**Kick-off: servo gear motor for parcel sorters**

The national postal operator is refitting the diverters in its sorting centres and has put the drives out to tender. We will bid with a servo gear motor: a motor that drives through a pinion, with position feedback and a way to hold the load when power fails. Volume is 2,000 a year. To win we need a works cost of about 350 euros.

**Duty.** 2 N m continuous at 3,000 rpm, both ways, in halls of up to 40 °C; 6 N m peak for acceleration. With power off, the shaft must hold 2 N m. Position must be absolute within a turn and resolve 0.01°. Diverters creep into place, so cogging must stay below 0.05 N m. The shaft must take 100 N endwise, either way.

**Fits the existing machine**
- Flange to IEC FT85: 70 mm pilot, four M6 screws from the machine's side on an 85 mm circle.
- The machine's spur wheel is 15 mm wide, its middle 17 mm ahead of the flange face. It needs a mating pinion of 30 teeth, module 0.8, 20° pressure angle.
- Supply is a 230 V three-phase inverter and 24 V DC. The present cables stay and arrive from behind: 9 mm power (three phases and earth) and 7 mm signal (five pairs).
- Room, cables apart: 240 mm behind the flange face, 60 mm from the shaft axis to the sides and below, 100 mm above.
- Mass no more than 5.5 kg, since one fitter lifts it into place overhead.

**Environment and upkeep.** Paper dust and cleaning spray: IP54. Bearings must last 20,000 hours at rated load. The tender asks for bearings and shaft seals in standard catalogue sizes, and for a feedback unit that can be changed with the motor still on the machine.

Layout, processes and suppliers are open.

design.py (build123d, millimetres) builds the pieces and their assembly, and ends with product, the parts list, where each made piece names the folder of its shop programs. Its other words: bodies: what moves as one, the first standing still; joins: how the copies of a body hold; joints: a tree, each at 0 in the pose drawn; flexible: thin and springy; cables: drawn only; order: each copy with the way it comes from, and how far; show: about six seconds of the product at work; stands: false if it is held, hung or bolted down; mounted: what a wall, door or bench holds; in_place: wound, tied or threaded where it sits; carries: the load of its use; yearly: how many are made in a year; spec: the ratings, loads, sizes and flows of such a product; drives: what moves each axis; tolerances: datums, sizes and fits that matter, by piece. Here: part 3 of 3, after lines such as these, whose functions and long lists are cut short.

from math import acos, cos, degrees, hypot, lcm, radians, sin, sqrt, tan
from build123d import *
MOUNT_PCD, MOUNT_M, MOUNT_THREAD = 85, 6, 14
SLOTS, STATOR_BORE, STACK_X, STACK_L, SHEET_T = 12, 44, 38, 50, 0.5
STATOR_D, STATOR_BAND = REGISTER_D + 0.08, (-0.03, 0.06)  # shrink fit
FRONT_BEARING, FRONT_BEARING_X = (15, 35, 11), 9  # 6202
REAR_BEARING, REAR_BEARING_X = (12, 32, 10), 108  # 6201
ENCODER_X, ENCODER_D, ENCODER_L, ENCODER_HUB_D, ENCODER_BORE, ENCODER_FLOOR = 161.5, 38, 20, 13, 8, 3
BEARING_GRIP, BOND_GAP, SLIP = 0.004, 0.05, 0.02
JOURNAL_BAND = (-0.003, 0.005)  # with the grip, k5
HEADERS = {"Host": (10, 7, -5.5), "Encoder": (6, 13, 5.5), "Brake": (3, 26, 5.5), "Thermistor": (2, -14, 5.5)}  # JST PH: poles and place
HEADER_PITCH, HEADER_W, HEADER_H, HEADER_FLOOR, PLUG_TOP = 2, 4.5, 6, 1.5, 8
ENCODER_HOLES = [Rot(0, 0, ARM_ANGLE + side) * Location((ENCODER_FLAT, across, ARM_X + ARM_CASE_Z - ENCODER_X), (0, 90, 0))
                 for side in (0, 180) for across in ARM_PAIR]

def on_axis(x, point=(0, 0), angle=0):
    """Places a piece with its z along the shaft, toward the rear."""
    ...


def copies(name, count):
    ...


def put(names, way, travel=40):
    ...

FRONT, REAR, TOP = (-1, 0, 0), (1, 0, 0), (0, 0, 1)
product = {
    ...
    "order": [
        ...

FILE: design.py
        {"group": "rear end", "steps": [
            {"put": ["Rear shield-1"]},
            put(["Long dowel-1", "O-ring-1", "Wave washer-1"], FRONT), put("Bearing O-ring-1", FRONT), put("O-ring-2", REAR),
        ]},
        {"group": "sensor bay", "steps": [{"put": ["Encoder housing-1"]}, put(["Dowel-2", "O-ring-3"], FRONT)]},
        {"group": "encoder", "steps": [
            {"put": ["Encoder case-1", "Encoder hub-1"]}, put("Torque arm-1", FRONT),
            *[put(name, Plane(on_axis(ENCODER_X) * place).z_dir) for name, place in zip(copies("Case screw", 4), ENCODER_HOLES)],
        ]},
        {"group": "board", "steps": [{"put": ["Connection board-1"]}, put([f"{name} socket-1" for name in HEADERS], TOP)]},
        {"group": "blower", "steps": [
            {"put": ["Cowl-1"]},
            put("Fan socket-1", TOP), put(["Fan frame-1", "Fan impeller-1"], FRONT, 50),
            put(copies("Fan screw", 4), REAR), put(copies("Fan nut", 4), FRONT),
        ]},
        {"put": ["Stator housing-1"]},
        put("@stator", REAR, 90), put("Stator screw-1", TOP),
        put("@drive end", FRONT, 155), put("@rear end", REAR, 75), put(copies("Tie screw", 4), REAR, 160),
        put("Brake key-1", TOP, 15), put(["Brake body-1", "Brake disc-1"], REAR, 55), put(copies("Brake screw", 3), REAR, 60), put("Hub circlip-1", REAR),
        # Brake plug and encoder lead go through the slot while the bay is open; the lead's other plug passes the sensor bay's window
        put("Brake housing-1", REAR, 45), put("@sensor bay", REAR), put(copies("Rear screw", 4), REAR, 70),
        put("@encoder", REAR), put("Centre screw-1", REAR), put(copies("Arm screw", 4), REAR),
        {"put": ["Encoder plug-2"], "path": [[0, 0, PLUG_TOP], [30, 0, 0]]},
        put("O-ring-4", REAR), put("Encoder lid-1", REAR), put(copies("End screw", 4), REAR),
        put("Box gasket-1", TOP), put("Terminal box-1", TOP), put(copies("Box screw", 4), TOP), put(copies("Lead grommet", 2), TOP),
        put("@board", TOP), put(copies("Board screw", 2), TOP), put("Terminal block-1", TOP), put(copies("Block screw", 2), TOP),
        put(["Gland-1", "Signal gland insert-1"], REAR), put(["Gland-2", "Power gland insert-1"], REAR),
        put("Earth lug-1", TOP), put("Earth washer-1", TOP), put("Earth screw-1", TOP), put([f"{name} plug-1" for name in HEADERS], TOP),
        put("Lid gasket-1", TOP), put("Box lid-1", TOP), put(copies("Lid screw", 4), TOP),
        put("@blower", REAR),
        put(copies("Cowl screw", 4), REAR),
    ],
    "show": [
        {"move": {"shaft": 90, "fan": 720}, "seconds": 1},
        {"move": {"shaft": 180, "fan": 1440}, "seconds": 1},
        {"move": {"shaft": 900, "fan": 2880}, "seconds": 2},
        {"move": {"shaft": 0, "fan": 4320}, "seconds": 2},
    ],
    "carries": [{"on": ["Pinion-1"], "newtons": 530}],  # tooth force at peak torque
    "tolerances": {
        "Shaft": {"features": [{"at": [(bore + BEARING_GRIP) / 2, 0, x + width / 2], "size": JOURNAL_BAND}
                               for (bore, _, width), x in ((FRONT_BEARING, FRONT_BEARING_X), (REAR_BEARING, REAR_BEARING_X))]},
        "Stator lamination": {"features": [{"at": [STATOR_D / 2, 0, SHEET_T / 2], "size": STATOR_BAND}]},
    },
    "stands": False,
    "mounted": ["Front shield-1"],
    "spec": {
        "grams": 4600,
        "volts": 230, "watts": 630, "ip": 54,
        "mates": [["Front shield-1", f"PCD {MOUNT_PCD}"]],
        "loads": [{"joint": "shaft", "newton_metres": 6}],
    },
}
